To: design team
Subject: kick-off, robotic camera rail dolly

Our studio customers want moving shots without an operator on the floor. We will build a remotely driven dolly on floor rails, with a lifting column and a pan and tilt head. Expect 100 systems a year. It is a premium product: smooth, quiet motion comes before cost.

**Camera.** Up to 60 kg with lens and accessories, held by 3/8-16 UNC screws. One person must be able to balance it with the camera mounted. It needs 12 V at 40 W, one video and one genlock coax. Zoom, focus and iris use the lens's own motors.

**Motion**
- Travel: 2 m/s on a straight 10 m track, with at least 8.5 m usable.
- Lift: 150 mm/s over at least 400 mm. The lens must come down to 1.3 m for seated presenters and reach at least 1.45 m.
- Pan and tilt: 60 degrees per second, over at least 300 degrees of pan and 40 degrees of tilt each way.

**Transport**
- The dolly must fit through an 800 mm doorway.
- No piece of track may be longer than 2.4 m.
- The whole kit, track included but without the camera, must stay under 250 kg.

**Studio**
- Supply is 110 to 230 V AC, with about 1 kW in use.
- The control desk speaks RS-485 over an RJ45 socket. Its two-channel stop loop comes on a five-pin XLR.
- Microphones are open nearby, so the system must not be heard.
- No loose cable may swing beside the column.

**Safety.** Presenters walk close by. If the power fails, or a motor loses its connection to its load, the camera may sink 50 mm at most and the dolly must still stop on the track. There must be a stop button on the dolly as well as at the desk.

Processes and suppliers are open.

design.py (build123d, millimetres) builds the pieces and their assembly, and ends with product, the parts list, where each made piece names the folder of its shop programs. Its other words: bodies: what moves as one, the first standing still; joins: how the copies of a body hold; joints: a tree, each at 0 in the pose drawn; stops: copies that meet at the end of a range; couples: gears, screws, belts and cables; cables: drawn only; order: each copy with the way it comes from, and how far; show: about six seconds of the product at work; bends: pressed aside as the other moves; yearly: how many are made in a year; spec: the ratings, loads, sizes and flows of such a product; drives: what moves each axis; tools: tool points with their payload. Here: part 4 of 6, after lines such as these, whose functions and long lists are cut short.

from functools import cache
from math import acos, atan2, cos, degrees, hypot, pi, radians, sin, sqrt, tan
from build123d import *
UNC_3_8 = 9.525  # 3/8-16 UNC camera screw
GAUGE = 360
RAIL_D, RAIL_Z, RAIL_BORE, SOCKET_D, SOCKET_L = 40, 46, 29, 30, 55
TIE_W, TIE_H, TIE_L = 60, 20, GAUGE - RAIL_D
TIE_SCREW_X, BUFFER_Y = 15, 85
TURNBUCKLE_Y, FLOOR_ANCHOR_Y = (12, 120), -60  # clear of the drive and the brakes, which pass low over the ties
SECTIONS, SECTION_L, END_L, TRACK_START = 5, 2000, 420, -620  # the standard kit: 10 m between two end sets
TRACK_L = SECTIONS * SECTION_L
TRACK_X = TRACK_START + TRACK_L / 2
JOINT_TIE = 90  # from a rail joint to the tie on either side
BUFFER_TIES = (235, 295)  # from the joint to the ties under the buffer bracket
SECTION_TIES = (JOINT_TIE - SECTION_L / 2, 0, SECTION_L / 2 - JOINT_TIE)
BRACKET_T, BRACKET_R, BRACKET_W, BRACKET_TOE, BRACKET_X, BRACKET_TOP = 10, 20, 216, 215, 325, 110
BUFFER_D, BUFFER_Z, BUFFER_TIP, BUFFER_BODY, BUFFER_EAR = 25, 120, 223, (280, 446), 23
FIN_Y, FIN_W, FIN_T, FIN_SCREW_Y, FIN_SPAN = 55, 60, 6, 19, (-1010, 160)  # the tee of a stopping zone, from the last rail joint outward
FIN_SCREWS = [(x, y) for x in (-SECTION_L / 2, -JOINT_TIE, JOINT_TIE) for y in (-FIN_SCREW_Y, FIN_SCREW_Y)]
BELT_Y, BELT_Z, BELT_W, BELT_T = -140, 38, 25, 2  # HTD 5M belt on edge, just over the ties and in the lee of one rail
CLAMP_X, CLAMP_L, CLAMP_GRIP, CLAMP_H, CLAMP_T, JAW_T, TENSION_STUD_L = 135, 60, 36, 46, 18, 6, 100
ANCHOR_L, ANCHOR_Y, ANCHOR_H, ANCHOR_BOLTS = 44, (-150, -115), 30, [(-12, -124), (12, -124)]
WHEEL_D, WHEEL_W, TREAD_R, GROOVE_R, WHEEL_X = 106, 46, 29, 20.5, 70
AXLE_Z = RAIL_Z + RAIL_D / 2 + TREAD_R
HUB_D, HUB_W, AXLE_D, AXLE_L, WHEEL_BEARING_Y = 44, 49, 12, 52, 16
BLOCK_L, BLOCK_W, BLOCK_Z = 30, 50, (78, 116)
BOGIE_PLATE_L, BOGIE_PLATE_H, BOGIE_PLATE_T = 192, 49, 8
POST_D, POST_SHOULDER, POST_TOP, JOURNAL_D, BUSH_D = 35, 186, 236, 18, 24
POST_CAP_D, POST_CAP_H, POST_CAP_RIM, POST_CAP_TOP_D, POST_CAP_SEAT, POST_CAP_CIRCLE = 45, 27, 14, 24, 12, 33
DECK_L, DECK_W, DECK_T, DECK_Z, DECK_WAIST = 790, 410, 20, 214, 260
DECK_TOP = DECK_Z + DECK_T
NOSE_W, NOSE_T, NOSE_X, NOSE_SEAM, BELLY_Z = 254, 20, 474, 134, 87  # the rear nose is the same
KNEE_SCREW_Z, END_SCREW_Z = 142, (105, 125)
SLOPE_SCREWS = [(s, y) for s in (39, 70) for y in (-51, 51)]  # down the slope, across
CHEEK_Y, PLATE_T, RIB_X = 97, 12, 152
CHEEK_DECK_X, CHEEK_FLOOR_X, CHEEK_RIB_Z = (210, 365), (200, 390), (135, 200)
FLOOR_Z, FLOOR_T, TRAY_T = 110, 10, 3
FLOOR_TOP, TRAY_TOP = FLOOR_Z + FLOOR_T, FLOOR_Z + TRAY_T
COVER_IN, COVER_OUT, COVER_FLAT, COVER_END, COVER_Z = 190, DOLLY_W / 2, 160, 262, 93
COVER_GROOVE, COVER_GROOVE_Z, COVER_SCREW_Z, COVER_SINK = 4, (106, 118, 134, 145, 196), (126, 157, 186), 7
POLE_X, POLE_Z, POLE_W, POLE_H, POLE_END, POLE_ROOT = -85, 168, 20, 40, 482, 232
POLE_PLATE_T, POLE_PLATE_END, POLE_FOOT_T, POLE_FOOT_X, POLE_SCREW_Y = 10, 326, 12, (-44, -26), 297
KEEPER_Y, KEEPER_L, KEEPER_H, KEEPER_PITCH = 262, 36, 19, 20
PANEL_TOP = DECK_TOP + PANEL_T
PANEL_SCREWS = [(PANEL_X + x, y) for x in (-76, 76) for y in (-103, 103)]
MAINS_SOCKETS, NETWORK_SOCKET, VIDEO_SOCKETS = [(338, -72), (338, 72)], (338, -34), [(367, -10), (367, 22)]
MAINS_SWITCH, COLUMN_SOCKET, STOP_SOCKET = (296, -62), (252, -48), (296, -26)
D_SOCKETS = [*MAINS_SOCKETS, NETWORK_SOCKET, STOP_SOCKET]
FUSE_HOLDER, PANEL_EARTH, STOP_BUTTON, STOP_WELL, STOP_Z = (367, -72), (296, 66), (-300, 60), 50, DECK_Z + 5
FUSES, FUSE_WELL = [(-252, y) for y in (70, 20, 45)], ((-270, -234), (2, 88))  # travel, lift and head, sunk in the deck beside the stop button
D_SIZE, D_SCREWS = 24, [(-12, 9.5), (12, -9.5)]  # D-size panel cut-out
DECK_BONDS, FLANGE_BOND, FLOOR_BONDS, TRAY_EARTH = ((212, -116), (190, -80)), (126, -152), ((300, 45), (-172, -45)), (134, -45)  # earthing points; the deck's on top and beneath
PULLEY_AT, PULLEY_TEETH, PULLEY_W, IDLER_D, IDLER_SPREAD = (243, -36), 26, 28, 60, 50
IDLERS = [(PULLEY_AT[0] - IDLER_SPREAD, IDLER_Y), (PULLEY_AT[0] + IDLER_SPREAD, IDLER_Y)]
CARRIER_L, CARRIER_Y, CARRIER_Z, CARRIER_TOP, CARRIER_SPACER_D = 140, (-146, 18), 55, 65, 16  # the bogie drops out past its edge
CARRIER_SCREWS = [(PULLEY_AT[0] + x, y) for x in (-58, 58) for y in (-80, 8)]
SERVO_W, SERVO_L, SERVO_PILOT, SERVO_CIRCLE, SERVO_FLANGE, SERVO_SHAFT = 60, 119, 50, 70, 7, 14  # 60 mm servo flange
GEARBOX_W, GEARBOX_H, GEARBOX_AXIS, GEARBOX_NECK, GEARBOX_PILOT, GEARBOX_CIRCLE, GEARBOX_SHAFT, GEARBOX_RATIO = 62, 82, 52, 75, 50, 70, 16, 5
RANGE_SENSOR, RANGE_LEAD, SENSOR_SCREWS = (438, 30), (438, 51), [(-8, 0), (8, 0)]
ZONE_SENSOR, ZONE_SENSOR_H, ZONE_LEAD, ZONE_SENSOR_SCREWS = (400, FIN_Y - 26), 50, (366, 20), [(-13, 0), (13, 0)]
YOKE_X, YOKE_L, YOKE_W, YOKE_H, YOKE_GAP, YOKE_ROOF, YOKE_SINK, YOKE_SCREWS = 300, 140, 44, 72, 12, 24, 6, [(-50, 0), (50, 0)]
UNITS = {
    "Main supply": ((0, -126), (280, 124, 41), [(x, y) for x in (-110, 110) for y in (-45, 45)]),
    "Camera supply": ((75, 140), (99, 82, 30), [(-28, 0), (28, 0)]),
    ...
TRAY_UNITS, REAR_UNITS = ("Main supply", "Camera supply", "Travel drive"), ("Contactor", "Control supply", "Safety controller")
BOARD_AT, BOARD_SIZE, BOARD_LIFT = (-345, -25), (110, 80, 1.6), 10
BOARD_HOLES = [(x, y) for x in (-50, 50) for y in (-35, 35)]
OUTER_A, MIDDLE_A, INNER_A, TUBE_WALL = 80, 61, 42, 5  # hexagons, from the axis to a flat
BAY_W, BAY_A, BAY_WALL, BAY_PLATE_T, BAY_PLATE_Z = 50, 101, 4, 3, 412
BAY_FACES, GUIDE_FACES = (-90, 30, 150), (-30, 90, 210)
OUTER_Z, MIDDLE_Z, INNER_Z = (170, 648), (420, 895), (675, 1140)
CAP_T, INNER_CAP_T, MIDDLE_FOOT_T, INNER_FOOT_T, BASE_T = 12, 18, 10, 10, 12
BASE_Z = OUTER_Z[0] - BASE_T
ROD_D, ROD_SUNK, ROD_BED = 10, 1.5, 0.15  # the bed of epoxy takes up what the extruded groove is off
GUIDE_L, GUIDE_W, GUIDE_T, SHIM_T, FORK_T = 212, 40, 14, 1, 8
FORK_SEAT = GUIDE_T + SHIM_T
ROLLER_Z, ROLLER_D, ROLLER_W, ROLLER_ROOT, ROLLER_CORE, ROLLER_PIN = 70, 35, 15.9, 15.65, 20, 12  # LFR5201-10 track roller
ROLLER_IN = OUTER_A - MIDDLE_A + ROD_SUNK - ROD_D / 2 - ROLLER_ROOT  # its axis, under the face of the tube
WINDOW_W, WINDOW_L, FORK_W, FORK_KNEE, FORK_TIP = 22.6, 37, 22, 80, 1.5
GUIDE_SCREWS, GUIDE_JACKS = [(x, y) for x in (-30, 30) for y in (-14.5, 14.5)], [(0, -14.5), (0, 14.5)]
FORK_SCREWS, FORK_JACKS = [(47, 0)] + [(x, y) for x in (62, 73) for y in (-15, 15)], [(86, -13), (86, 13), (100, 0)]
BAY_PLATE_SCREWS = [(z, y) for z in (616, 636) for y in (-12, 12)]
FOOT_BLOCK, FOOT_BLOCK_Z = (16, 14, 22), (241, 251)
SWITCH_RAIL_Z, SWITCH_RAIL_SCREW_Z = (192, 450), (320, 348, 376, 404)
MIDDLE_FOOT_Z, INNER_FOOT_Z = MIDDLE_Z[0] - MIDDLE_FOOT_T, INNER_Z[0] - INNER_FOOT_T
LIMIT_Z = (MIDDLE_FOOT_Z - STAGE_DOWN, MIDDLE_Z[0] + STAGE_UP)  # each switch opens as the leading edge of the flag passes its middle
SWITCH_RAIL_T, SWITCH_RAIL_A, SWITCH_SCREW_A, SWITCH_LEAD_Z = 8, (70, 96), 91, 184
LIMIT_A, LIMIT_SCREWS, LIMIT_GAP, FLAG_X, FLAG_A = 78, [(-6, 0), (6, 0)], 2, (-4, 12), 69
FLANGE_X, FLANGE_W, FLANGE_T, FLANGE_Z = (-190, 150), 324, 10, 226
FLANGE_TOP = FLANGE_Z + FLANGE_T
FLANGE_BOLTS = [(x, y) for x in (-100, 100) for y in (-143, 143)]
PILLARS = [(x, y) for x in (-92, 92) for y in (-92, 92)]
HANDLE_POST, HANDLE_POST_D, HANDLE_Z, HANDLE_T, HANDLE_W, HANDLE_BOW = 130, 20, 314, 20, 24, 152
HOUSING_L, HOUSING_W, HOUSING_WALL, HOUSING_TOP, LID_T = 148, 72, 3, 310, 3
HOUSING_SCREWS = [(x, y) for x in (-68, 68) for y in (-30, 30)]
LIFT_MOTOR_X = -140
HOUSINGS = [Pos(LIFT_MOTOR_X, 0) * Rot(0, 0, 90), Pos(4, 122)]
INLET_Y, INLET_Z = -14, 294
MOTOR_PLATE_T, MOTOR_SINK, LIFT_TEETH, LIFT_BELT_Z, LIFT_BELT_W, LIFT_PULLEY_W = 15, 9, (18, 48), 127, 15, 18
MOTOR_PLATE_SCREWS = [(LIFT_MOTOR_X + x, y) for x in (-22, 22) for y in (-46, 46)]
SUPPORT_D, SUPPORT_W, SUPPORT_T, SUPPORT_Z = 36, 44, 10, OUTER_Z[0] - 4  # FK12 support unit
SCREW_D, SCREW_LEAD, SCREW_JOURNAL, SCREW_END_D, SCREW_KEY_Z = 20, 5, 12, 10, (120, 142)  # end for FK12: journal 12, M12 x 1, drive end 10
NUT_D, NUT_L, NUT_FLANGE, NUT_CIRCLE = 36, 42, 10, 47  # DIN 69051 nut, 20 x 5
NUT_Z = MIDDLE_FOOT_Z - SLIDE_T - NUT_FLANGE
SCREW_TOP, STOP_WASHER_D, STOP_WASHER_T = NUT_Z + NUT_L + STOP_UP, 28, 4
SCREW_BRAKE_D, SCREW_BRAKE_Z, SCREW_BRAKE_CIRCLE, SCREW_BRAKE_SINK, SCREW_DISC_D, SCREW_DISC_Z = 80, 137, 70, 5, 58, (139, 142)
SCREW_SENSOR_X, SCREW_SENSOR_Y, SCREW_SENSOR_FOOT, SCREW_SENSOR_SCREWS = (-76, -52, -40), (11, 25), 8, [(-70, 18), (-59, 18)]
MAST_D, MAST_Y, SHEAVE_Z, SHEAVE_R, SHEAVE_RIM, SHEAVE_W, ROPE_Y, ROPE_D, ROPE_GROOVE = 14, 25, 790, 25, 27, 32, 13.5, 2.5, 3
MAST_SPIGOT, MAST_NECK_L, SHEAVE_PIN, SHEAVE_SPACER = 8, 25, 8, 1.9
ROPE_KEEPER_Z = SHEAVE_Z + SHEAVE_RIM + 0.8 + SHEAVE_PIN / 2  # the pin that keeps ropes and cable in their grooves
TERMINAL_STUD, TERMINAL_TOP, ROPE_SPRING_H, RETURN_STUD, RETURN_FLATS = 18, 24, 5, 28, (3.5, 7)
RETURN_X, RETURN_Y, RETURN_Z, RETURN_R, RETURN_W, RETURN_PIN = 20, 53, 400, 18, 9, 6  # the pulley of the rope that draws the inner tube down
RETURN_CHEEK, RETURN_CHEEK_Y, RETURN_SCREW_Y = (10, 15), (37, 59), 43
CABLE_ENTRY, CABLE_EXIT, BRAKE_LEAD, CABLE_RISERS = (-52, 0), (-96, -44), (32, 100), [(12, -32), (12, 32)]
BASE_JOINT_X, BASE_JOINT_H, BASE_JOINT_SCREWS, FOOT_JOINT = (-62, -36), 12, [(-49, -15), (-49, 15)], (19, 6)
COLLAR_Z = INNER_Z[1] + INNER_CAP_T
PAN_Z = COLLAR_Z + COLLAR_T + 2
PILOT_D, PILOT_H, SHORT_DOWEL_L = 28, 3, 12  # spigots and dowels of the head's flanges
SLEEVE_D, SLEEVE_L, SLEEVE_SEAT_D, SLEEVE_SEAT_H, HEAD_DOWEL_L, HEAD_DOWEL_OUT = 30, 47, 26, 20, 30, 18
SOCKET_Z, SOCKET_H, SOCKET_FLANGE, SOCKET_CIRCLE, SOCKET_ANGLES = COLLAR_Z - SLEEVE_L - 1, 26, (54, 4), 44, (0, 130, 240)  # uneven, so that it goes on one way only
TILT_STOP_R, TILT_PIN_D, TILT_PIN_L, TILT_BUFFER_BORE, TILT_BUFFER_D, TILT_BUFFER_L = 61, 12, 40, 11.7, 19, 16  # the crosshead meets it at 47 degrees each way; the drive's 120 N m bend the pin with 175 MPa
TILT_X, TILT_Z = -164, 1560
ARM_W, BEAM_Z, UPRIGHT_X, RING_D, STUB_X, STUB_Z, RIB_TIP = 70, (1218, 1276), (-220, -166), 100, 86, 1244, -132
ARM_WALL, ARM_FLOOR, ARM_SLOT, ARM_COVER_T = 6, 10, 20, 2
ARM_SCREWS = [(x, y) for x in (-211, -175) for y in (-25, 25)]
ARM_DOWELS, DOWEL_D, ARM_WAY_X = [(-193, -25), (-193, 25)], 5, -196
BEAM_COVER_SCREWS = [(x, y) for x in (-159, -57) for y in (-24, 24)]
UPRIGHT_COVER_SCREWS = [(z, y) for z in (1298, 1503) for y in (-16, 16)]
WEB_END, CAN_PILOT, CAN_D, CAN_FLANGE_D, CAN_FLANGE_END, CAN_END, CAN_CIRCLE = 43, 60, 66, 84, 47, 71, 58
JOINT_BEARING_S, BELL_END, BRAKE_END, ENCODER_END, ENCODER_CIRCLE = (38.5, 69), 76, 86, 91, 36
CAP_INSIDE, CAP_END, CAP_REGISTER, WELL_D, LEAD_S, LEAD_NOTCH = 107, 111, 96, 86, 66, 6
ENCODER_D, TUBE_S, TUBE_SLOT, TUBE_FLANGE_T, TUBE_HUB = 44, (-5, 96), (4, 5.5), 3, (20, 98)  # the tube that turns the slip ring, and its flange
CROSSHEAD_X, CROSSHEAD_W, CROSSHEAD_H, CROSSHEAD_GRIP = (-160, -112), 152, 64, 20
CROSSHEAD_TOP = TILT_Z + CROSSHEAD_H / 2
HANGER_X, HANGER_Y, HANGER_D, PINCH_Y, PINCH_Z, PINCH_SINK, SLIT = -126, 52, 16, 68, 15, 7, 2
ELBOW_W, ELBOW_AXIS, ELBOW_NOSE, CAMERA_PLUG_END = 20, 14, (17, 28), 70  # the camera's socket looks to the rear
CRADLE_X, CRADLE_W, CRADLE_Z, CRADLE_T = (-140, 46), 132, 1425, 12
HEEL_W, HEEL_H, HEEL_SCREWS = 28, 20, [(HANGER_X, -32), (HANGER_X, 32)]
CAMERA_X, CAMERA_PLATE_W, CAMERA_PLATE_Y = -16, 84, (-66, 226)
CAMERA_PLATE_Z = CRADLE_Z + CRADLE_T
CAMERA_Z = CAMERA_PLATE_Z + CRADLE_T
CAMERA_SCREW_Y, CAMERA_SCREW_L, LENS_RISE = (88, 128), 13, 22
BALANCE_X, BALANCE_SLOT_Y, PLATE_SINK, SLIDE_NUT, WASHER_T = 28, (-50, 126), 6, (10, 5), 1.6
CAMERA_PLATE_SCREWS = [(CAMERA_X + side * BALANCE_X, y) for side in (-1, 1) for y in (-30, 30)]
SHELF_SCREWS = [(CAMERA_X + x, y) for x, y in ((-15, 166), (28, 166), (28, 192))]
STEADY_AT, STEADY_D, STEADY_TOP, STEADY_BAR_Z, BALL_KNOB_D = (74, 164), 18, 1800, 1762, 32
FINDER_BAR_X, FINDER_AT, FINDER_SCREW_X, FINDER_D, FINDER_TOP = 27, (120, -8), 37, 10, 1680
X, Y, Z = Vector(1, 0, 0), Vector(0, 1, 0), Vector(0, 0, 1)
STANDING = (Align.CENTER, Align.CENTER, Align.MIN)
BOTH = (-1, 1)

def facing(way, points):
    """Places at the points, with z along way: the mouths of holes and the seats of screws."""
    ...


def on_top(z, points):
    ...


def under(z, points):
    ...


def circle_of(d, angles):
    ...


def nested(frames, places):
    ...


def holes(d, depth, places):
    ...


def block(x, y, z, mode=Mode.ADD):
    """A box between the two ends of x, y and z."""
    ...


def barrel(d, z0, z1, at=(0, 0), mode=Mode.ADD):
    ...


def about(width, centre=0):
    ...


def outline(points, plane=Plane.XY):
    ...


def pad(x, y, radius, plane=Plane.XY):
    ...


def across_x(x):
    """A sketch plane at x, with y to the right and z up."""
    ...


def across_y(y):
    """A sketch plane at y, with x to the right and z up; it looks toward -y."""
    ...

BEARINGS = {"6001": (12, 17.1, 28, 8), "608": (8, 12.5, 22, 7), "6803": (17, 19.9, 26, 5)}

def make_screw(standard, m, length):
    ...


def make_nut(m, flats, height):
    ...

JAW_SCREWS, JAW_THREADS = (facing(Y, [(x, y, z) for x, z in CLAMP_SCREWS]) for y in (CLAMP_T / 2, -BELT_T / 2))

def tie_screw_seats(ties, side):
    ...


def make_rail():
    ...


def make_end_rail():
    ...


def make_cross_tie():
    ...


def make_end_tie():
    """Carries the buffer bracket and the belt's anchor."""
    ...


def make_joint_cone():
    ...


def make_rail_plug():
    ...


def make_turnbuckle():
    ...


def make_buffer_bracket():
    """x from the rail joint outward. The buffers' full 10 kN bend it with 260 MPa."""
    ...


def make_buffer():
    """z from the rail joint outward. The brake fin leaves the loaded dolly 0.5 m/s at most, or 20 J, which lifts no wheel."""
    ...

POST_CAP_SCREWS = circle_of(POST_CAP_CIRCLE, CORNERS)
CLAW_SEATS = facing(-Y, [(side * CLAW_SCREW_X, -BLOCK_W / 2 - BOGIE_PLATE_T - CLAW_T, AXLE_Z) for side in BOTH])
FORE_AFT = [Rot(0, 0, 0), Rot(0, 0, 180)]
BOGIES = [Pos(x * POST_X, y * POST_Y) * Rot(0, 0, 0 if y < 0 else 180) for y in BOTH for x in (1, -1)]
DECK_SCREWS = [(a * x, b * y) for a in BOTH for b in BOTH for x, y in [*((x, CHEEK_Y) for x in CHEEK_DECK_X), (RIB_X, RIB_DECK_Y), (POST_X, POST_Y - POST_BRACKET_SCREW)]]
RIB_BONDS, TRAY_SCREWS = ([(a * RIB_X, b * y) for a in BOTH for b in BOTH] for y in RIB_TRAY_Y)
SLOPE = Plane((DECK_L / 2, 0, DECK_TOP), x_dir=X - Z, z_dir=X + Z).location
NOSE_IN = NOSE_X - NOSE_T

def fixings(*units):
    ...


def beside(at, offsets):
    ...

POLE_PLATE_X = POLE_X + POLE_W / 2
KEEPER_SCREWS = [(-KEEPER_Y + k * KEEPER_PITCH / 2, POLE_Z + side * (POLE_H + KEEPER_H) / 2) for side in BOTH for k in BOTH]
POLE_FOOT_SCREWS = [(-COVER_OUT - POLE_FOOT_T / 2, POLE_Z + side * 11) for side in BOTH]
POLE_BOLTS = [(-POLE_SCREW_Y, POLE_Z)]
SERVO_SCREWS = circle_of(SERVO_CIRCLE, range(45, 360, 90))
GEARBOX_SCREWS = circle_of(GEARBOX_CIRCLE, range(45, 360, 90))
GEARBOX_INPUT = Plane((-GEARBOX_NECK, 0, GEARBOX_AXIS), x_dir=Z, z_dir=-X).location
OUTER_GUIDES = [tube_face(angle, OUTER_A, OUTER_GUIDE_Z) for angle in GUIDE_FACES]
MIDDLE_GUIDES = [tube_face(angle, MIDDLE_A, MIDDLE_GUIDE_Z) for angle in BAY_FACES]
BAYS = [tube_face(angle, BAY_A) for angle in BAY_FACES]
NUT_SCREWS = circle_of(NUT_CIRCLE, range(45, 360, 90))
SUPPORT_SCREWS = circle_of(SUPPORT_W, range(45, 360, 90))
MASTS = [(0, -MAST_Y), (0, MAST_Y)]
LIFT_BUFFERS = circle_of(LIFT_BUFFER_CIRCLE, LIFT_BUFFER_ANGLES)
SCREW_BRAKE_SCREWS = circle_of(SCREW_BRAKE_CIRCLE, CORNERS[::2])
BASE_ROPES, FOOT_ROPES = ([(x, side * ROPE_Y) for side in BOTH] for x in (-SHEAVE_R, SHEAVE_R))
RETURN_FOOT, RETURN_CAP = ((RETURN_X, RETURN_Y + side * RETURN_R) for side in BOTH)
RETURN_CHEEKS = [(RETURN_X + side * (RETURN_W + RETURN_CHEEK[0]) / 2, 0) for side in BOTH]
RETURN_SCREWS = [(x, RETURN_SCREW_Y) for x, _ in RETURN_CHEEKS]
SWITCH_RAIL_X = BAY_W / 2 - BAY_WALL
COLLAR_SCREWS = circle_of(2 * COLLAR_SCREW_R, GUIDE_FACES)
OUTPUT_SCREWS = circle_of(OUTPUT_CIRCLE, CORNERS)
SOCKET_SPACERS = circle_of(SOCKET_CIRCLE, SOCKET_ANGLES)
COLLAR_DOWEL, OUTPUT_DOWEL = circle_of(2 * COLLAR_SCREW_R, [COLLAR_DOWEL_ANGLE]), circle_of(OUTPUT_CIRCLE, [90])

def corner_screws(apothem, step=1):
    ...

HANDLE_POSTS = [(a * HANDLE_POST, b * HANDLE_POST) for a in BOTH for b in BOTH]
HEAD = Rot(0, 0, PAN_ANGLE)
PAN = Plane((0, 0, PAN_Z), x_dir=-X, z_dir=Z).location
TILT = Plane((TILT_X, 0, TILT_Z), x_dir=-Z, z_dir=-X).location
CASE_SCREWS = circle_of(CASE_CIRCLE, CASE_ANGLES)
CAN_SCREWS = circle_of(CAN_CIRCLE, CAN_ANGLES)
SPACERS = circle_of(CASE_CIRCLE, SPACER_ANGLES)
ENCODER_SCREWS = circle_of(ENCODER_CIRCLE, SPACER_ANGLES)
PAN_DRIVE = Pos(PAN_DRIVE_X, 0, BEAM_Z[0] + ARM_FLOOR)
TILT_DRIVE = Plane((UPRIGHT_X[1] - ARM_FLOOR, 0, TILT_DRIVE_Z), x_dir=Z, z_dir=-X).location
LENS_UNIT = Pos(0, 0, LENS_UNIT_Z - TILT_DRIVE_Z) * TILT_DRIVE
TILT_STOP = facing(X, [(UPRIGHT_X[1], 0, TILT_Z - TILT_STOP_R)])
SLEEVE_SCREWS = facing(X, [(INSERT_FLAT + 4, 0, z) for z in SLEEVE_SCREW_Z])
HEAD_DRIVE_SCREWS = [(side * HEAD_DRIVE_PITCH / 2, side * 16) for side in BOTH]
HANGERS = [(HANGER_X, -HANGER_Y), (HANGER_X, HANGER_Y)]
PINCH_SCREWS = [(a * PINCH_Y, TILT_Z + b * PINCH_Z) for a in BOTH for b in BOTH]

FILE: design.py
def make_steady_bar():
    """Slides down the steady post onto the camera's handle, and is locked by the knob."""
    x, y = STEADY_AT
    with BuildPart() as bar:
        with BuildSketch(Plane.XY.offset(STEADY_BAR_Z)) as plan:
            add(pad((x - 17, x + 20), about(34, y), 8))
            add(outline([(CAMERA_X - 10, y - 10), (x, y - 10), (x, y + 10), (CAMERA_X - 10, y + 10)]))
            fillet([v for v in plan.vertices() if abs(abs(v.Y - y) - 10) < 0.01 and v.X < x], 4)
        extrude(amount=20, dir=Z)
        holes(STEADY_D + 0.5, 20, on_top(STEADY_BAR_Z + 20, [STEADY_AT]))
        holes(6, 20, facing(X, [(x + 20, y, STEADY_BAR_Z + 10)]))
    return bar.part


def make_star_knob():
    with BuildPart() as knob:
        barrel(6, 0, 16)
        barrel(14, 16, 24)
        with BuildSketch(Plane.XY.offset(24)):
            Circle(17)
            with PolarLocations(19, 7):
                Circle(5.5, mode=Mode.SUBTRACT)
        extrude(amount=11)
    return knob.part


def make_ball_knob():
    with BuildPart() as knob:
        with Locations((0, 0, 13)):
            Sphere(BALL_KNOB_D / 2)
        split(bisect_by=Plane.XY)
        barrel(8, -12, 0)
    return knob.part


def make_camera_screw():
    with BuildPart() as screw:
        barrel(UNC_3_8, -CAMERA_SCREW_L, 0)
        barrel(18, 0, 5)
        block(about(2), about(18), (3, 5), Mode.SUBTRACT)
    return screw.part

def make_camera():
    """A shoulder camera with its zoom lens, hood, grip and viewfinder; z = 0 is the tilt axis, and it looks to -y."""
    sole, handle = CAMERA_Z - TILT_Z, STEADY_BAR_Z - TILT_Z
    lens, finder = Pos(0, 0, LENS_RISE), Pos(0, -70, 114) * Rot(38, 0, 0)
    with BuildPart() as camera:
        with BuildSketch(across_x(-62)) as body:
            add(outline([(-44, -92), (40, -92), (62, -72), (140, -72), (162, -92), (238, -92), (238, 104), (150, 112), (-14, 116), (-44, 96)]))
            fillet(body.vertices(), 8)
        extrude(amount=124)
        extrude(pad(about(76), (-60, 220), 6, Plane.XY.offset(sole)), 12)  # tripod adapter
        block(about(64), (-40, 34), (sole + 12, -90))
        block(about(64), (168, 214), (sole + 12, -90))
        extrude(pad(about(104), (-40, 118), 8, across_y(282)), 46)  # battery
        extrude(pad((56, 150), (-60, 20), 8, across_x(62)), 5)  # cheek pad
        extrude(pad((-30, 48), (30, 104), 4, across_x(62)), 4)  # switch panel
        with Locations(*facing(X, [(66, y, z) for y in (-14, 9, 32) for z in (46, 67, 88)])):
            Cylinder(5, 3, align=STANDING)
        extrude(pad((162, 228), (-60, 84), 5, across_x(62)), 3)  # rear door
        with Locations(*facing(-Y, [(34, -44, -58), (6, -44, -62), (-22, -44, -62), (48, -44, 80)])):
            Cylinder(8, 9, align=STANDING)  # dials
        with BuildSketch(across_x(-14)) as grip:
            add(outline([(-20, 108), (-34, handle), (200, handle), (200, 100), (176, 100), (176, handle - 24), (0, handle - 24), (8, 108)]))
            fillet([v for v in grip.vertices() if v.Y > 120], 9)
        extrude(amount=28, dir=X)
        rings = [(0, 42), (96, 42), (96, 76), (84, 78), (84, 98), (88, 100), (88, 116), (84, 118), (84, 124), (88, 126), (88, 150), (84, 152), (90, 156), (90, 180), (94, 182), (94, 232), (88, 234), (88, 244), (98, 246), (98, 260), (0, 260)]
        revolve(lens * outline([(d / 2, -y) for d, y in rings]), Axis(lens.position, Y))
        with Locations(*[lens * Rot(0, angle, 0) * Pos(47, -207, 0) for angle in range(0, 360, 15)]):
            Box(3, 42, 4, mode=Mode.SUBTRACT)
        loft([(lens * pad(about(w), about(h), r, across_y(y))).face() for w, h, r, y in ((108, 102, 40, -254), (142, 110, 18, -276), (150, 114, 9, -295))], ruled=True)  # hood
        loft([(lens * pad(about(w), about(h), r, across_y(y))).face() for w, h, r, y in ((104, 84, 24, -268), (144, 108, 7, -295))], mode=Mode.SUBTRACT)
        holes(76, 6, nested([lens], facing(-Y, [(0, -268, 0)])))
        extrude(pad((-84, -34), (-34, 36), 20, across_y(-66)), 120)  # zoom grip
        with Locations(finder * Pos(4, 0) * Rot(0, 90, 0)):
            Cylinder(22, 34, align=STANDING)  # viewfinder
        with Locations(finder * Pos(32, 0) * Rot(0, 90, 0)):
            Cylinder(29, 44, align=STANDING)
        block((-12, 24), (-80, -20), (100, 156))
        extrude(finder * pad((66, 142), about(54), 20, across_y(14)), 40)
        eyepiece = [(0, 10), (66, 10), (70, 14), (70, 32), (62, 34), (62, 40), (68, 42), (68, 50), (52, 56), (52, 64), (62, 76), (0, 72)]
        revolve(finder * Pos(110, 0) * outline([(d / 2, y) for d, y in eyepiece]), Axis((finder * Pos(110, 0)).position, finder.y_axis.direction))
        holes(UNC_3_8, 9, under(sole, [(0, y) for y in CAMERA_SCREW_Y]))
    return camera.part


# ================================================================ Where every copy stands
HERE = [Location()]
ENDS = [Pos(TRACK_START, 0) * Rot(0, 0, 180), Pos(TRACK_START + TRACK_L, 0)]
RAIL_JOINTS = [Pos(TRACK_START + k * SECTION_L, 0) for k in range(SECTIONS + 1)]
SECTION_X = [TRACK_START + (k + 0.5) * SECTION_L for k in range(SECTIONS)]
TIE_X = sorted([middle + x for middle in SECTION_X for x in SECTION_TIES] + [TRACK_X + side * (TRACK_L / 2 + JOINT_TIE) for side in BOTH])
END_TIE_X = [TRACK_X + side * (TRACK_L / 2 + x) for side in BOTH for x in BUFFER_TIES]
RAIL_Y = [side * GAUGE / 2 for side in BOTH]
FINS = [Pos(0, FIN_Y) * end for end in ENDS]
ANCHORS = [Pos(x, 0) for x in END_TIE_X[::2]]
CLAMPS = [Pos(TRACK_X + side * (TRACK_L / 2 + CLAMP_X), BELT_Y, BELT_Z) * Rot(0, 90 - 90 * side, 0) for side in BOTH]
AXLES = nested(BOGIES, facing(Y, [(side * WHEEL_X, 0, AXLE_Z) for side in BOTH]))
BOGIE_PLATES = nested(BOGIES, [Plane((0, side * BLOCK_W / 2, AXLE_Z), x_dir=X, z_dir=Y * side).location for side in BOTH])
WHEEL_BEARINGS = nested(AXLES, [Pos(0, 0, WHEEL_BEARING_Y), Pos(0, 0, -WHEEL_BEARING_Y - BEARINGS["6001"][3])])
GEARBOX = Pos(*PULLEY_AT, CARRIER_TOP) * Rot(0, 0, 180)
TRAVEL_MOTOR = GEARBOX * GEARBOX_INPUT * Rot(0, 0, 180)
LIFT_MOTOR = Pos(LIFT_MOTOR_X, 0, BASE_Z - MOTOR_SINK)
LIFT_PULLEYS = [Pos(x, 0, LIFT_BELT_Z) for x in (LIFT_MOTOR_X, 0)]
DRIVE_PULLEY = Pos(*PULLEY_AT, BELT_Z) * Rot(0, 0, -90)
SENSORS = [Pos(side * RANGE_SENSOR[0], RANGE_SENSOR[1], FLOOR_Z) * Rot(0, 0, 90 - 90 * side) for side in (1, -1)]
ZONE_SENSORS = [Pos(side * ZONE_SENSOR[0], ZONE_SENSOR[1], FLOOR_Z) for side in (1, -1)]
YOKES = [Pos(side * YOKE_X, FIN_Y, FLOOR_Z) for side in (1, -1)]
EARTH_STUDS = [*nested(FORE_AFT, [Plane((NOSE_IN, 0, KNEE_SCREW_Z), x_dir=Y, z_dir=-X).location]), Plane((*PANEL_EARTH, DECK_TOP), x_dir=Y, z_dir=-Z).location, Pos(*TRAY_EARTH, TRAY_TOP) * Rot(0, 0, 90)]
BONDS = [*(Pos(*at, FLOOR_TOP) * Rot(0, 0, 90) for at in FLOOR_BONDS), Plane((*DECK_BONDS[1], DECK_Z), x_dir=X, z_dir=-Z).location, Pos(*DECK_BONDS[0], DECK_TOP), Pos(*FLANGE_BOND, FLANGE_TOP)]
TOOTHED_T, LUG_T = 0.6, 0.8  # the washer's teeth cut through the anodising
EARTH_LUG = TOOTHED_T + 4.7  # up the stud, on the toothed washer and the first nut
INLET = nested(HOUSINGS[:1], facing(-X, [(-HOUSING_L / 2, INLET_Y, INLET_Z)]))
GUIDES = OUTER_GUIDES + MIDDLE_GUIDES
FORKS = nested(GUIDES, FORE_AFT)
ROLLERS = nested(FORKS, facing(Y, [(ROLLER_Z, 0, -ROLLER_IN)]))
SHEAVE = facing(Y, [(0, 0, SHEAVE_Z)])
SHEAVE_BEARINGS = nested(SHEAVE, [Pos(0, 0, -SHEAVE_W / 2), Pos(0, 0, SHEAVE_W / 2 - BEARINGS["608"][3])])
RETURN_PULLEY = facing(X, [(RETURN_X, RETURN_Y, RETURN_Z)])
# Each rope has one end screwed in and locked while the other still hangs free; that one then goes through a plain hole and is set by a nut.
TERMINALS = [*on_top(BASE_Z + 0.5 + TERMINAL_STUD, BASE_ROPES), *on_top(INNER_FOOT_Z + 5.5, FOOT_ROPES), *under(INNER_Z[0] - 0.5 - TERMINAL_STUD, [RETURN_FOOT]), *under(OUTER_Z[1] + 3, [RETURN_CAP])]
LIMITS = [Plane((SWITCH_RAIL_X - SWITCH_RAIL_T, -LIMIT_A, z), x_dir=Z, z_dir=-X).location for z in LIMIT_Z]
JOINTS = [HEAD * PAN, HEAD * TILT]
JOINT_BEARINGS = nested(JOINTS, [Pos(0, 0, s) for s in JOINT_BEARING_S])
HEAD_DRIVES = [HEAD * PAN_DRIVE, HEAD * TILT_DRIVE]
CAMERA_SOCKET = HEAD * Plane((CROSSHEAD_X[1], 0, TILT_Z), x_dir=-Z, z_dir=X).location
BOARD = Pos(*BOARD_AT, FLOOR_TOP + BOARD_LIFT)
UNIT_Z = {**dict.fromkeys(TRAY_UNITS, TRAY_TOP), **dict.fromkeys(("Mains filter", *REAR_UNITS), FLOOR_TOP), "Lift drive": FLANGE_TOP}


def standing(z, points):
    return [Pos(x, y, z) for x, y in points]


def on_head(places):
    return nested([HEAD], places)


PLACES = {
    # Track
    "Cross tie": [Pos(x, 0) for x in TIE_X],
    "End tie": [Pos(x, 0) for x in END_TIE_X],
    "Rail": [Pos(x, y) for x in SECTION_X for y in RAIL_Y],
    "End rail": nested(ENDS, [Pos(0, y) for y in RAIL_Y]),
    "Joint cone": nested(RAIL_JOINTS, facing(X, [(0, y, RAIL_Z) for y in RAIL_Y])),
    "Rail plug": nested(ENDS, facing(X, [(END_L, y, RAIL_Z) for y in RAIL_Y])),
    "Turnbuckle": nested(RAIL_JOINTS, [Pos(0, y, TIE_H) for y in TURNBUCKLE_Y]),
    "Buffer bracket": ENDS,
    "Buffer": nested(ENDS, facing(X, [(0, side * BUFFER_Y, BUFFER_Z) for side in BOTH])),
    "Buffer nut": nested(ENDS, facing(X, [(x, side * BUFFER_Y, BUFFER_Z) for x in (BRACKET_X - 8, BRACKET_X + BRACKET_T) for side in BOTH])),
    "Belt clamp": CLAMPS,
    "Belt jaw": CLAMPS,
    "Belt anchor": ANCHORS,
    "Brake fin": FINS,
    "Tension stud, thread lock": nested(CLAMPS, facing(X, [(CLAMP_L - 12 + TENSION_STUD_L, 0, 0)])),
    "Tension nut": nested(CLAMPS, facing(X, [(BUFFER_TIES[0] + x - CLAMP_X, 0, 0) for x in (-ANCHOR_L / 2 - 6.8, ANCHOR_L / 2)])),
    "Track belt": HERE,
    # Bogies
    "Wheel tyre": AXLES,
    "Wheel hub": AXLES,
    "Wheel axle": AXLES,
    "Wheel bearing inner": WHEEL_BEARINGS,
    "Wheel bearing outer": WHEEL_BEARINGS,
    "Bogie plate": BOGIE_PLATES,
    "Bogie block": BOGIES,
    "Bogie post": BOGIES,
    "Post washer": nested(BOGIES, [Pos(0, 0, POST_TOP)]),
    "Post bolt, thread lock": nested(BOGIES, [Pos(0, 0, POST_TOP + 2)]),
    "Post bush": BOGIES,
    "Post bracket": BOGIES,
    "Post cap": nested(BOGIES, [Pos(0, 0, DECK_TOP)]),
    "Rail claw": BOGIES,
    # Dolly
    "Deck": HERE,
    "Nose cheek": nested(FORE_AFT, [Pos(0, side * CHEEK_Y) for side in BOTH]),
    "Cover rib": nested(FORE_AFT, [Pos(side * RIB_X, 0) for side in BOTH]),
    "Nose slope": FORE_AFT,
    "End plate": FORE_AFT,
    "Side cover": FORE_AFT,
    "Drive plate": HERE,
    "Drive carrier": HERE,
    "Carrier spacer": standing(CARRIER_TOP, CARRIER_SCREWS),
    "Board plate": HERE,
    "Tray": HERE,
    "Connector panel": HERE,
    "Drag pole": [Pos(POLE_X, 0, POLE_Z)],
    "Pole plate": HERE,
    "Pole foot": HERE,
    "Pole keeper": [Pos(POLE_X, -KEEPER_Y, POLE_Z + side * (POLE_H + KEEPER_H) / 2) for side in BOTH],
    "Gearbox case": [GEARBOX],
    "Gearbox output": [Pos(0, 0, CARRIER_TOP - BELT_Z) * DRIVE_PULLEY],
    "Gearbox input": [TRAVEL_MOTOR],
    "Servo motor case": [TRAVEL_MOTOR, LIFT_MOTOR],
    "Servo motor shaft": [TRAVEL_MOTOR, LIFT_MOTOR],
    "Drive pulley": [DRIVE_PULLEY],
    "Idler sleeve": standing(BELT_Z, IDLERS),
    "Idler pulley": standing(BELT_Z, IDLERS),
    "Range sensor": SENSORS,
    "Zone sensor": ZONE_SENSORS,
    "Magnet yoke": YOKES,
    **{name: [Pos(*UNITS[name][0], z)] for name, z in UNIT_Z.items()},
    "Terminal cover": [Pos(*UNITS["Main supply"][0], TRAY_TOP)],
    "Braking resistor": nested(FORE_AFT, [SLOPE]),
    "Earth washer": EARTH_STUDS + BONDS + under(FLOOR_Z, RIB_BONDS),
    "Earth nut": nested(EARTH_STUDS, [Pos(0, 0, TOOTHED_T)]),
    "Earth lug": nested(EARTH_STUDS, [Pos(0, 0, EARTH_LUG)]) + nested(BONDS, [Pos(0, 0, TOOTHED_T)]),
    "Lug nut": nested(EARTH_STUDS, [Pos(0, 0, EARTH_LUG + LUG_T)]),
    "Board spacer": standing(FLOOR_TOP, beside(BOARD_AT, BOARD_HOLES)),
    "Motion board": [BOARD],
    "Mains inlet": standing(PANEL_TOP, MAINS_SOCKETS[:1]),
    "Mains outlet": standing(PANEL_TOP, MAINS_SOCKETS[1:]),
    "Network socket": standing(PANEL_TOP, [NETWORK_SOCKET]),
    "Stop socket": standing(PANEL_TOP, [STOP_SOCKET]),
    "Video socket": standing(PANEL_TOP, VIDEO_SOCKETS),
    "Mains switch": standing(PANEL_TOP, [MAINS_SWITCH]),
    "Column socket": standing(PANEL_TOP, [COLUMN_SOCKET]),
    "Column plug": standing(PANEL_TOP, [COLUMN_SOCKET]),
    "Fuse holder": standing(PANEL_TOP, [FUSE_HOLDER]),
    "Travel fuse": standing(STOP_Z, FUSES[:1]),
    "Lift fuse": standing(STOP_Z, FUSES[1:2]),
    "Head fuse": standing(STOP_Z, FUSES[2:]),
    "Small panel nut": under(DECK_TOP, [*VIDEO_SOCKETS, FUSE_HOLDER]) + under(DECK_Z, FUSES),
    "Large panel nut": under(DECK_TOP, [MAINS_SWITCH, COLUMN_SOCKET]),
    "Emergency stop button": standing(STOP_Z, [STOP_BUTTON]),
    "Button nut": under(DECK_Z, [STOP_BUTTON]),
    # Column
    "Column base": HERE,
    "Motor plate": HERE,
    "Motor pulley": LIFT_PULLEYS[:1],
    "Screw pulley": LIFT_PULLEYS[1:],
    "Lift belt": HERE,
    "Screw support housing": [Pos(0, 0, SUPPORT_Z)],
    "Screw support sleeve": [Pos(0, 0, SUPPORT_Z)],
    "Screw brake body": HERE,
    "Screw brake disc": HERE,
    "Screw sensor": HERE,
    "Ball screw": HERE,
    "Parallel key": HERE,
    "Ball nut": [Pos(0, 0, NUT_Z)],
    "Slide washer": [Pos(0, 0, NUT_Z + NUT_FLANGE)],
    "Nut screw, thread lock": under(MIDDLE_FOOT_Z, NUT_SCREWS),
    "Stop washer": [Pos(0, 0, SCREW_TOP)],
    "Rubber stop": standing(OUTER_Z[0], LIFT_BUFFERS),
    "Rope terminal": TERMINALS[:-1],
    "Return terminal": TERMINALS[-1:],
    "Rope spring": under(INNER_FOOT_Z, FOOT_ROPES),
    "Rope nut": under(INNER_FOOT_Z - ROPE_SPRING_H, FOOT_ROPES) + on_top(OUTER_Z[1] + CAP_T, [RETURN_CAP]),
    "Return cheek": standing(0, RETURN_CHEEKS),
    "Return sleeve": RETURN_PULLEY,
    "Return pulley": RETURN_PULLEY,
    "Return pin": nested(RETURN_PULLEY, [Pos(0, 0, -14)]),
    "Base cable grip": under(BASE_Z, [CABLE_ENTRY]) + on_top(OUTER_Z[0], [CABLE_EXIT]),
    "Brake lead bush": on_top(OUTER_Z[0], [BRAKE_LEAD]),
    "Base joint": HERE,
    "Foot joint": HERE,
    "Foot cable grip": under(INNER_FOOT_Z, CABLE_RISERS),
    "Middle foot": HERE,
    "Inner foot": HERE,
    "Mast rod": standing(0, MASTS),
    "Sheave": SHEAVE,
    "Sheave bearing inner": SHEAVE_BEARINGS,
    "Sheave bearing outer": SHEAVE_BEARINGS,
    "Sheave spacer": nested(SHEAVE, [Pos(0, 0, -SHEAVE_W / 2 - SHEAVE_SPACER), Pos(0, 0, SHEAVE_W / 2)]),
    "Sheave pin": nested(SHEAVE, [Pos(0, 0, -30)]),
    "Keeper pin": facing(Y, [(0, -30, ROPE_KEEPER_Z)]),
    "Outer tube": HERE,
    "Middle tube": HERE,
    "Inner tube": HERE,
    "Middle guide rod": standing(MIDDLE_Z[0], circle_of(2 * (MIDDLE_A - ROD_SUNK), GUIDE_FACES)),
    "Inner guide rod": standing(INNER_Z[0], circle_of(2 * (INNER_A - ROD_SUNK), BAY_FACES)),
    "Guide plate": GUIDES,
    "Fork shim": FORKS,
    "Roller fork": FORKS,
    "Roller core": ROLLERS,
    "Roller tyre": ROLLERS,
    "Roller pin": nested(ROLLERS, [Pos(0, 0, -FORK_W / 2)]),
    "Bay plate": BAYS,
    "Foot block": BAYS[:2],
    "Outer cap": HERE,
    "Middle cap": HERE,
    "Inner cap": HERE,
    "Head dowel": standing(COLLAR_Z + HEAD_DOWEL_OUT - HEAD_DOWEL_L, COLLAR_DOWEL),
    "Socket spacer": under(INNER_Z[1], SOCKET_SPACERS),
    "Head socket": HERE,
    "Switch rail": HERE,
    "Limit switch": LIMITS,
    "Switch lead bush": nested(BAYS[:1], on_top(0, [(SWITCH_LEAD_Z, 0)])),
    "Pillar": standing(OUTER_Z[0], PILLARS),
    "Column flange": HERE,
    "Handle post": standing(FLANGE_TOP, HANDLE_POSTS),
    "Handle": FORE_AFT,
    "Motor housing": HOUSINGS[:1],
    "Drive housing": HOUSINGS[1:],
    "Housing lid": HOUSINGS,
    "Column inlet": INLET,
    "Inlet nut": nested(INLET, under(-HOUSING_WALL, [(0, 0)])),
    # Head
    "Collar": HERE,
    "Head sleeve": HERE,
    "Head plug": HERE,
    "Slip ring stator": HERE,
    "Slip ring rotor": [HEAD],
    "Drive tube": JOINTS[:1],
    "Tube flange": JOINTS[:1],
    "Flange dowel": nested(on_top(PAN_Z, OUTPUT_DOWEL) + nested(JOINTS[1:], on_top(0, OUTPUT_DOWEL)), [Pos(0, 0, -SHORT_DOWEL_L / 2)]),
    "Tilt stop pin": on_head(nested(TILT_STOP, [Pos(0, 0, TILT_BUFFER_L - TILT_PIN_L)])),
    "Tilt buffer": on_head(TILT_STOP),
    "Beam": [HEAD],
    "Upright": [HEAD],
    "Arm dowel": on_head(standing(BEAM_Z[1] - 9.5, ARM_DOWELS)),
    "Beam cover": [HEAD],
    "Upright cover": [HEAD],
    "Reducer case": JOINTS,
    "Reducer output": [Pos(0, 0, PAN_Z), JOINTS[1]],
    "Wave generator": JOINTS,
    "Circlip": JOINTS,
    "Shaft seal": JOINTS,
    "Motor can": JOINTS,
    "Stator": JOINTS,
    "Rotor": JOINTS,
    "Rotor shaft": JOINTS,
    "Joint bearing inner": JOINT_BEARINGS,
    "Joint bearing outer": JOINT_BEARINGS,
    "End bell": JOINTS,
    "Brake body": JOINTS,
    "Brake disc": JOINTS,
    "Encoder head": JOINTS,
    "Encoder ring": JOINTS,
    "Cable guard": JOINTS[1:],
    "Cap spacer": nested(JOINTS, standing(CAN_FLANGE_END, SPACERS)),
    "Pan cap": JOINTS[:1],
    "Tilt cap": JOINTS[1:],
    "Head drive": HEAD_DRIVES,
    "Lens interface": [HEAD * LENS_UNIT],
    # Cradle
    "Crosshead": [HEAD],
    "Camera socket": [CAMERA_SOCKET],
    "Camera plug": nested([CAMERA_SOCKET], facing(Y, [(0, 0, ELBOW_AXIS)])),
    "Hanger rod": on_head(standing(CAMERA_PLATE_Z, HANGERS)),
    "Hanger washer": on_head(standing(CROSSHEAD_TOP, HANGERS)),
    "Cradle": [HEAD],
    "Cradle heel": [HEAD],
    "Camera plate": [HEAD],
    "Slide nut": on_head(standing(CAMERA_Z - PLATE_SINK, CAMERA_PLATE_SCREWS)),
    "Balance washer": on_head(under(CRADLE_Z, CAMERA_PLATE_SCREWS)),
    "Rear shelf": [HEAD],
    "Finder bar": [HEAD],
    "Finder rod": on_head(standing(CAMERA_Z, [FINDER_AT])),
    "Steady post": on_head(standing(CAMERA_PLATE_Z, [STEADY_AT])),
    "Steady bar": [HEAD],
    "Ball knob": on_head(standing(STEADY_TOP, [STEADY_AT])),
    "Star knob": on_head(facing(X, [(STEADY_AT[0] + STEADY_D / 2, STEADY_AT[1], STEADY_BAR_Z + 10)])),
    "Camera screw": on_head(under(CAMERA_PLATE_Z + PLATE_SINK, [(CAMERA_X, y) for y in CAMERA_SCREW_Y])),
    "Camera": [HEAD * Pos(CAMERA_X, 0, TILT_Z)],
}

CAP, SUNK, BUTTON, GRUB = "ISO4762", "ISO10642", "ISO7380", "ISO4026"
# Standard, thread, length and seats of each screw
SCREWS = {
    "Tie screw": (SUNK, 6, 55, [Pos(0, side * GAUGE / 2) * seat for x in sorted(TIE_X + END_TIE_X) for side in BOTH for seat in tie_screw_seats([x], side)]),
    "Turnbuckle bolt": (CAP, 8, 25, nested(RAIL_JOINTS, on_top(TIE_H + 6, [(side * JOINT_TIE, y) for side in BOTH for y in TURNBUCKLE_Y]))),
    "Bracket bolt": (CAP, 8, 25, nested(ENDS, on_top(TIE_H + BRACKET_T, [(x, side * BUFFER_Y) for x in BUFFER_TIES for side in BOTH]))),
    "Anchor bolt": (CAP, 8, 45, nested(ANCHORS, on_top(TIE_H + ANCHOR_H, ANCHOR_BOLTS))),
    "Jaw screw": (SUNK, 4, 16, nested(CLAMPS, JAW_SCREWS)),
    "Fin screw": (SUNK, 6, 20, nested(FINS, on_top(TIE_H + FIN_T, FIN_SCREWS))),
    "Bogie screw, thread lock": (SUNK, 6, 16, nested(BOGIE_PLATES, on_top(BOGIE_PLATE_T, [(x, 0) for x in (-WHEEL_X, 0, WHEEL_X)]))),
    "Post cap screw": (CAP, 4, 40, nested(BOGIES, on_top(DECK_TOP + POST_CAP_SEAT, POST_CAP_SCREWS))),
    "Claw screw, thread lock": (SUNK, 6, 20, nested(BOGIES, CLAW_SEATS)),
    "Height screw, thread lock": (GRUB, 10, 16, nested(BOGIES, [Pos(0, 0, POST_TOP + 2 + 6.4 + 16)])),
    "Deck screw": (SUNK, 6, 30, on_top(DECK_TOP, DECK_SCREWS)),
    "Rib screw": (CAP, 5, 20, nested(FORE_AFT, facing(-X, [(RIB_X - PLATE_T / 2, side * CHEEK_Y, z) for side in BOTH for z in CHEEK_RIB_Z]))),
    "Floor screw": (BUTTON, 5, 20, [seat for side in BOTH for seat in facing(Y * side, [(end * x, side * (CHEEK_Y + PLATE_T / 2), FLOOR_Z + FLOOR_T / 2) for end in BOTH for x in CHEEK_FLOOR_X])]),
    "Nose screw": (SUNK, 5, 30, nested(FORE_AFT, facing(X, [(NOSE_X, side * CHEEK_Y, z) for side in BOTH for z in (*END_SCREW_Z, KNEE_SCREW_Z)]))),
    "Earth screw": (SUNK, 5, 35, nested(FORE_AFT, facing(X, [(NOSE_X, 0, KNEE_SCREW_Z)]))),
    "Panel earth screw": (BUTTON, 5, 16, on_top(PANEL_TOP, [PANEL_EARTH])),
    "Tray earth screw": (BUTTON, 5, 16, under(FLOOR_Z, [TRAY_EARTH])),
    "Bond screw": (BUTTON, 5, 10, nested(BONDS, [Pos(0, 0, TOOTHED_T + LUG_T)])),
    "Resistor screw": (SUNK, 5, 30, nested(nested(FORE_AFT, [SLOPE]), on_top(0, SLOPE_SCREWS))),
    "Cover screw": (CAP, 5, 40, nested(FORE_AFT, facing(-Y, [(side * RIB_X, COVER_SINK - COVER_OUT, z) for side in BOTH for z in COVER_SCREW_Z]))),
    "Tray screw, thread lock": (BUTTON, 5, 12, under(FLOOR_Z, TRAY_SCREWS)),
    "Rib bond screw": (BUTTON, 5, 12, under(FLOOR_Z - TOOTHED_T, RIB_BONDS)),
    "Supply screw, thread lock": (BUTTON, 4, 10, under(FLOOR_Z, fixings(*TRAY_UNITS))),
    "Unit screw": (SUNK, 4, 16, under(FLOOR_Z, fixings("Mains filter", *REAR_UNITS))),
    "Gearbox screw": (SUNK, 5, 20, nested([GEARBOX], under(CARRIER_Z - CARRIER_TOP, GEARBOX_SCREWS))),
    "Carrier screw, thread lock": (CAP, 6, 65, on_top(FLOOR_TOP, CARRIER_SCREWS)),
    "Travel motor screw": (CAP, 5, 16, nested([TRAVEL_MOTOR], on_top(SERVO_FLANGE, SERVO_SCREWS))),

    "Pulley set screw, thread lock": (GRUB, 4, 4, [at * facing(-X, [(-bore / 2 - 4, 0, 0)])[0] for at, bore in zip([DRIVE_PULLEY, *LIFT_PULLEYS], (GEARBOX_SHAFT, SERVO_SHAFT, SCREW_END_D))]),
    "Idler screw, thread lock": (CAP, 10, 30, on_top(CARRIER_TOP, IDLERS)),
    "Yoke screw, thread lock": (CAP, 5, 25, nested(YOKES, under(YOKE_SINK - YOKE_ROOF, YOKE_SCREWS))),
    "Sensor screw": (CAP, 4, 30, nested(SENSORS, under(-22, SENSOR_SCREWS))),
    "Zone sensor screw": (CAP, 4, 20, nested(ZONE_SENSORS, under(-12, ZONE_SENSOR_SCREWS))),
    "Board screw": (BUTTON, 3, 8, nested([BOARD], on_top(BOARD_SIZE[2], BOARD_HOLES))),
    "Socket screw": (BUTTON, 3, 8, on_top(PANEL_TOP + 2.5, [at for socket in D_SOCKETS for at in beside(socket, D_SCREWS)])),
    "Panel screw": (BUTTON, 4, 10, on_top(PANEL_TOP, PANEL_SCREWS)),
    "Pole foot screw": (SUNK, 6, 30, facing(-Y, [(x, -COVER_OUT - POLE_FOOT_T, POLE_Z) for x in POLE_FOOT_X])),
    "Pole plate screw": (CAP, 5, 20, facing(-X, [(POLE_PLATE_X, y, z) for y, z in POLE_FOOT_SCREWS])),
    "Keeper screw": (SUNK, 5, 20, facing(X, [(POLE_PLATE_X + POLE_PLATE_T, y, z) for y, z in KEEPER_SCREWS])),
    "Pole screw": (SUNK, 6, 30, facing(X, [(POLE_PLATE_X + POLE_PLATE_T, y, z) for y, z in POLE_BOLTS])),
    "Support screw": (CAP, 4, 12, on_top(SUPPORT_Z + SUPPORT_T - 4, SUPPORT_SCREWS)),
    "Screw brake screw": (CAP, 4, 25, under(SCREW_BRAKE_Z + SCREW_BRAKE_SINK, SCREW_BRAKE_SCREWS)),
    "Base joint screw": (BUTTON, 4, 20, on_top(OUTER_Z[0] + BASE_JOINT_H, BASE_JOINT_SCREWS)),
    "Return screw": (BUTTON, 5, 25, under(MIDDLE_FOOT_Z - RETURN_CHEEK[1], RETURN_SCREWS)),
    "Screw sensor screw": (CAP, 4, 16, under(BASE_Z - SCREW_SENSOR_FOOT, SCREW_SENSOR_SCREWS)),
    "Stop screw, thread lock": (CAP, 10, 20, [Pos(0, 0, SCREW_TOP + STOP_WASHER_T)]),
    "Inner foot screw": (SUNK, 5, 20, under(INNER_FOOT_Z, corner_screws(INNER_A, 2))),
    "Middle foot screw": (SUNK, 5, 20, under(MIDDLE_FOOT_Z, corner_screws(MIDDLE_A))),
    "Base screw": (SUNK, 5, 25, under(BASE_Z, corner_screws(OUTER_A))),
    "Outer cap screw": (SUNK, 5, 25, on_top(OUTER_Z[1] + CAP_T, corner_screws(OUTER_A))),
    "Middle cap screw": (SUNK, 5, 20, on_top(MIDDLE_Z[1] + CAP_T, corner_screws(MIDDLE_A))),
    "Inner cap screw": (SUNK, 5, 30, on_top(COLLAR_Z, corner_screws(INNER_A))),
    "Guide screw": (SUNK, 4, 20, nested(GUIDES, on_top(GUIDE_T, GUIDE_SCREWS))),
    "Jacking screw": (GRUB, 5, 16, nested(MIDDLE_GUIDES, on_top(16, GUIDE_JACKS))),
    "Fork screw": (SUNK, 4, 30, nested(FORKS, on_top(FORK_SEAT + FORK_T, FORK_SCREWS))),
    "Fork jacking screw": (GRUB, 4, 4, nested(FORKS[1:6:2], on_top(FORK_SEAT + 4, FORK_JACKS[-1:]))),
    "Bay plate screw": (SUNK, 3, 8, nested(BAYS, on_top(BAY_PLATE_T, BAY_PLATE_SCREWS))),
    "Foot block screw": (SUNK, 4, 20, nested(BAYS[:2], on_top(FOOT_BLOCK[0], [(z, 0) for z in FOOT_BLOCK_Z]))),
    "Switch rail screw": (SUNK, 4, 12, facing(X, [(BAY_W / 2, -SWITCH_SCREW_A, z) for z in SWITCH_RAIL_SCREW_Z])),
    "Limit switch screw": (CAP, 3, 14, nested(LIMITS, on_top(8, LIMIT_SCREWS))),
    "Pillar screw": (SUNK, 8, 25, under(BASE_Z, PILLARS) + on_top(FLANGE_TOP, PILLARS)),
    "Handle post screw": (SUNK, 8, 25, under(FLANGE_Z, HANDLE_POSTS)),
    "Handle screw": (SUNK, 8, 35, on_top(HANDLE_Z + HANDLE_T, HANDLE_POSTS)),
    "Housing screw": (SUNK, 4, 20, nested(HOUSINGS, under(FLANGE_Z, HOUSING_SCREWS))),
    "Lift drive screw": (SUNK, 4, 16, under(FLANGE_Z, fixings("Lift drive"))),
    "Lid screw": (SUNK, 4, 12, nested(HOUSINGS, on_top(HOUSING_TOP + LID_T, HOUSING_SCREWS))),
    "Lift motor screw": (CAP, 5, 16, nested([LIFT_MOTOR], on_top(SERVO_FLANGE, SERVO_SCREWS))),
    "Motor plate screw": (CAP, 5, 25, under(BASE_Z - MOTOR_PLATE_T, MOTOR_PLATE_SCREWS)),
    "Flange bolt": (SUNK, 8, 20, on_top(FLANGE_TOP, FLANGE_BOLTS)),
    "Head socket screw": (BUTTON, 4, 12, under(SOCKET_Z - SOCKET_FLANGE[1], SOCKET_SPACERS)),
    "Sleeve set screw, thread lock": (GRUB, 4, 4, SLEEVE_SCREWS),
    "Collar screw": (CAP, 6, 30, under(INNER_Z[1], COLLAR_SCREWS)),
    "Pan output screw": (CAP, 6, 20, under(COLLAR_Z + 14, OUTPUT_SCREWS)),
    "Reducer screw": (CAP, 4, 20, nested(JOINTS, on_top(CAN_FLANGE_END, CASE_SCREWS))),
    "Brake screw": (CAP, 3, 20, nested(JOINTS, on_top(BRAKE_END, CAN_SCREWS))),
    "Encoder screw": (CAP, 2.5, 8, nested(JOINTS[1:], on_top(ENCODER_END, ENCODER_SCREWS))),
    "Tube flange screw": (CAP, 2.5, 12, nested(JOINTS[:1], on_top(ENCODER_END + TUBE_FLANGE_T, ENCODER_SCREWS))),
    "Joint cap screw": (SUNK, 4, 12, nested(JOINTS, on_top(CAP_END, SPACERS))),
    "Head drive screw": (BUTTON, 3, 8, nested(HEAD_DRIVES, on_top(4, HEAD_DRIVE_SCREWS))),
    "Lens interface screw": (BUTTON, 3, 8, nested([HEAD * LENS_UNIT], on_top(4, HEAD_DRIVE_SCREWS))),
    "Arm screw": (CAP, 6, 50, on_head(under(BEAM_Z[0] + 20, ARM_SCREWS))),
    "Arm cover screw": (BUTTON, 3, 8, on_head(on_top(BEAM_Z[1] + ARM_COVER_T, BEAM_COVER_SCREWS) + facing(-X, [(UPRIGHT_X[0] - ARM_COVER_T, y, z) for z, y in UPRIGHT_COVER_SCREWS]))),
    "Tilt output screw": (CAP, 6, 30, nested(JOINTS[1:], under(-CROSSHEAD_GRIP, OUTPUT_SCREWS))),
    "Pinch screw": (CAP, 6, 40, on_head(facing(-X, [(CROSSHEAD_X[0] + PINCH_SINK, y, z) for y, z in PINCH_SCREWS]))),
    "Hanger screw": (CAP, 8, 25, on_head(under(CRADLE_Z, HANGERS))),
    "Heel screw": (CAP, 6, 25, on_head(under(CRADLE_Z, HEEL_SCREWS))),
    "Rod lock screw": (CAP, 5, 8, on_head(facing(X, [(x + HANGER_D / 2 + 8, y, CAMERA_PLATE_Z + HEEL_H / 2) for x, y in HANGERS]))),
    "Hanger top screw": (CAP, 8, 20, on_head(on_top(CROSSHEAD_TOP + STOP_WASHER_T, HANGERS))),
    "Balance screw": (CAP, 6, 25, on_head(under(CRADLE_Z - WASHER_T, CAMERA_PLATE_SCREWS))),
    "Finder bar screw": (CAP, 6, 20, on_head(under(CRADLE_Z, [(FINDER_SCREW_X, FINDER_AT[1])]))),
    "Shelf screw": (SUNK, 6, 20, on_head(under(CRADLE_Z, SHELF_SCREWS))),
    "Steady post screw": (SUNK, 8, 25, on_head(under(CRADLE_Z, [STEADY_AT]))),
    "Finder rod screw": (SUNK, 6, 20, on_head(under(CAMERA_PLATE_Z, [FINDER_AT]))),
}


def copies(name, piece):
    return [place * piece for place in PLACES[name]]


def screws(name):
    standard, m, length, seats = SCREWS[name]
    return [seat * make_screw(standard, m, length) for seat in seats]


if __name__ == "__main__":
    assembly = Compound(children=[
        *copies("Cross tie", make_cross_tie()),  # Cross tie
        *copies("End tie", make_end_tie()),  # End tie
        *copies("Rail", make_rail()),  # Rail
        *copies("End rail", make_end_rail()),  # End rail
        *copies("Joint cone", make_joint_cone()),  # Joint cone
        *copies("Rail plug", make_rail_plug()),  # Rail plug
        *copies("Turnbuckle", make_turnbuckle()),  # Turnbuckle
        *copies("Buffer bracket", make_buffer_bracket()),  # Buffer bracket
        *copies("Buffer", make_buffer()),  # Buffer
        *copies("Buffer nut", make_nut(BUFFER_D, 32, 8)),  # Buffer nut
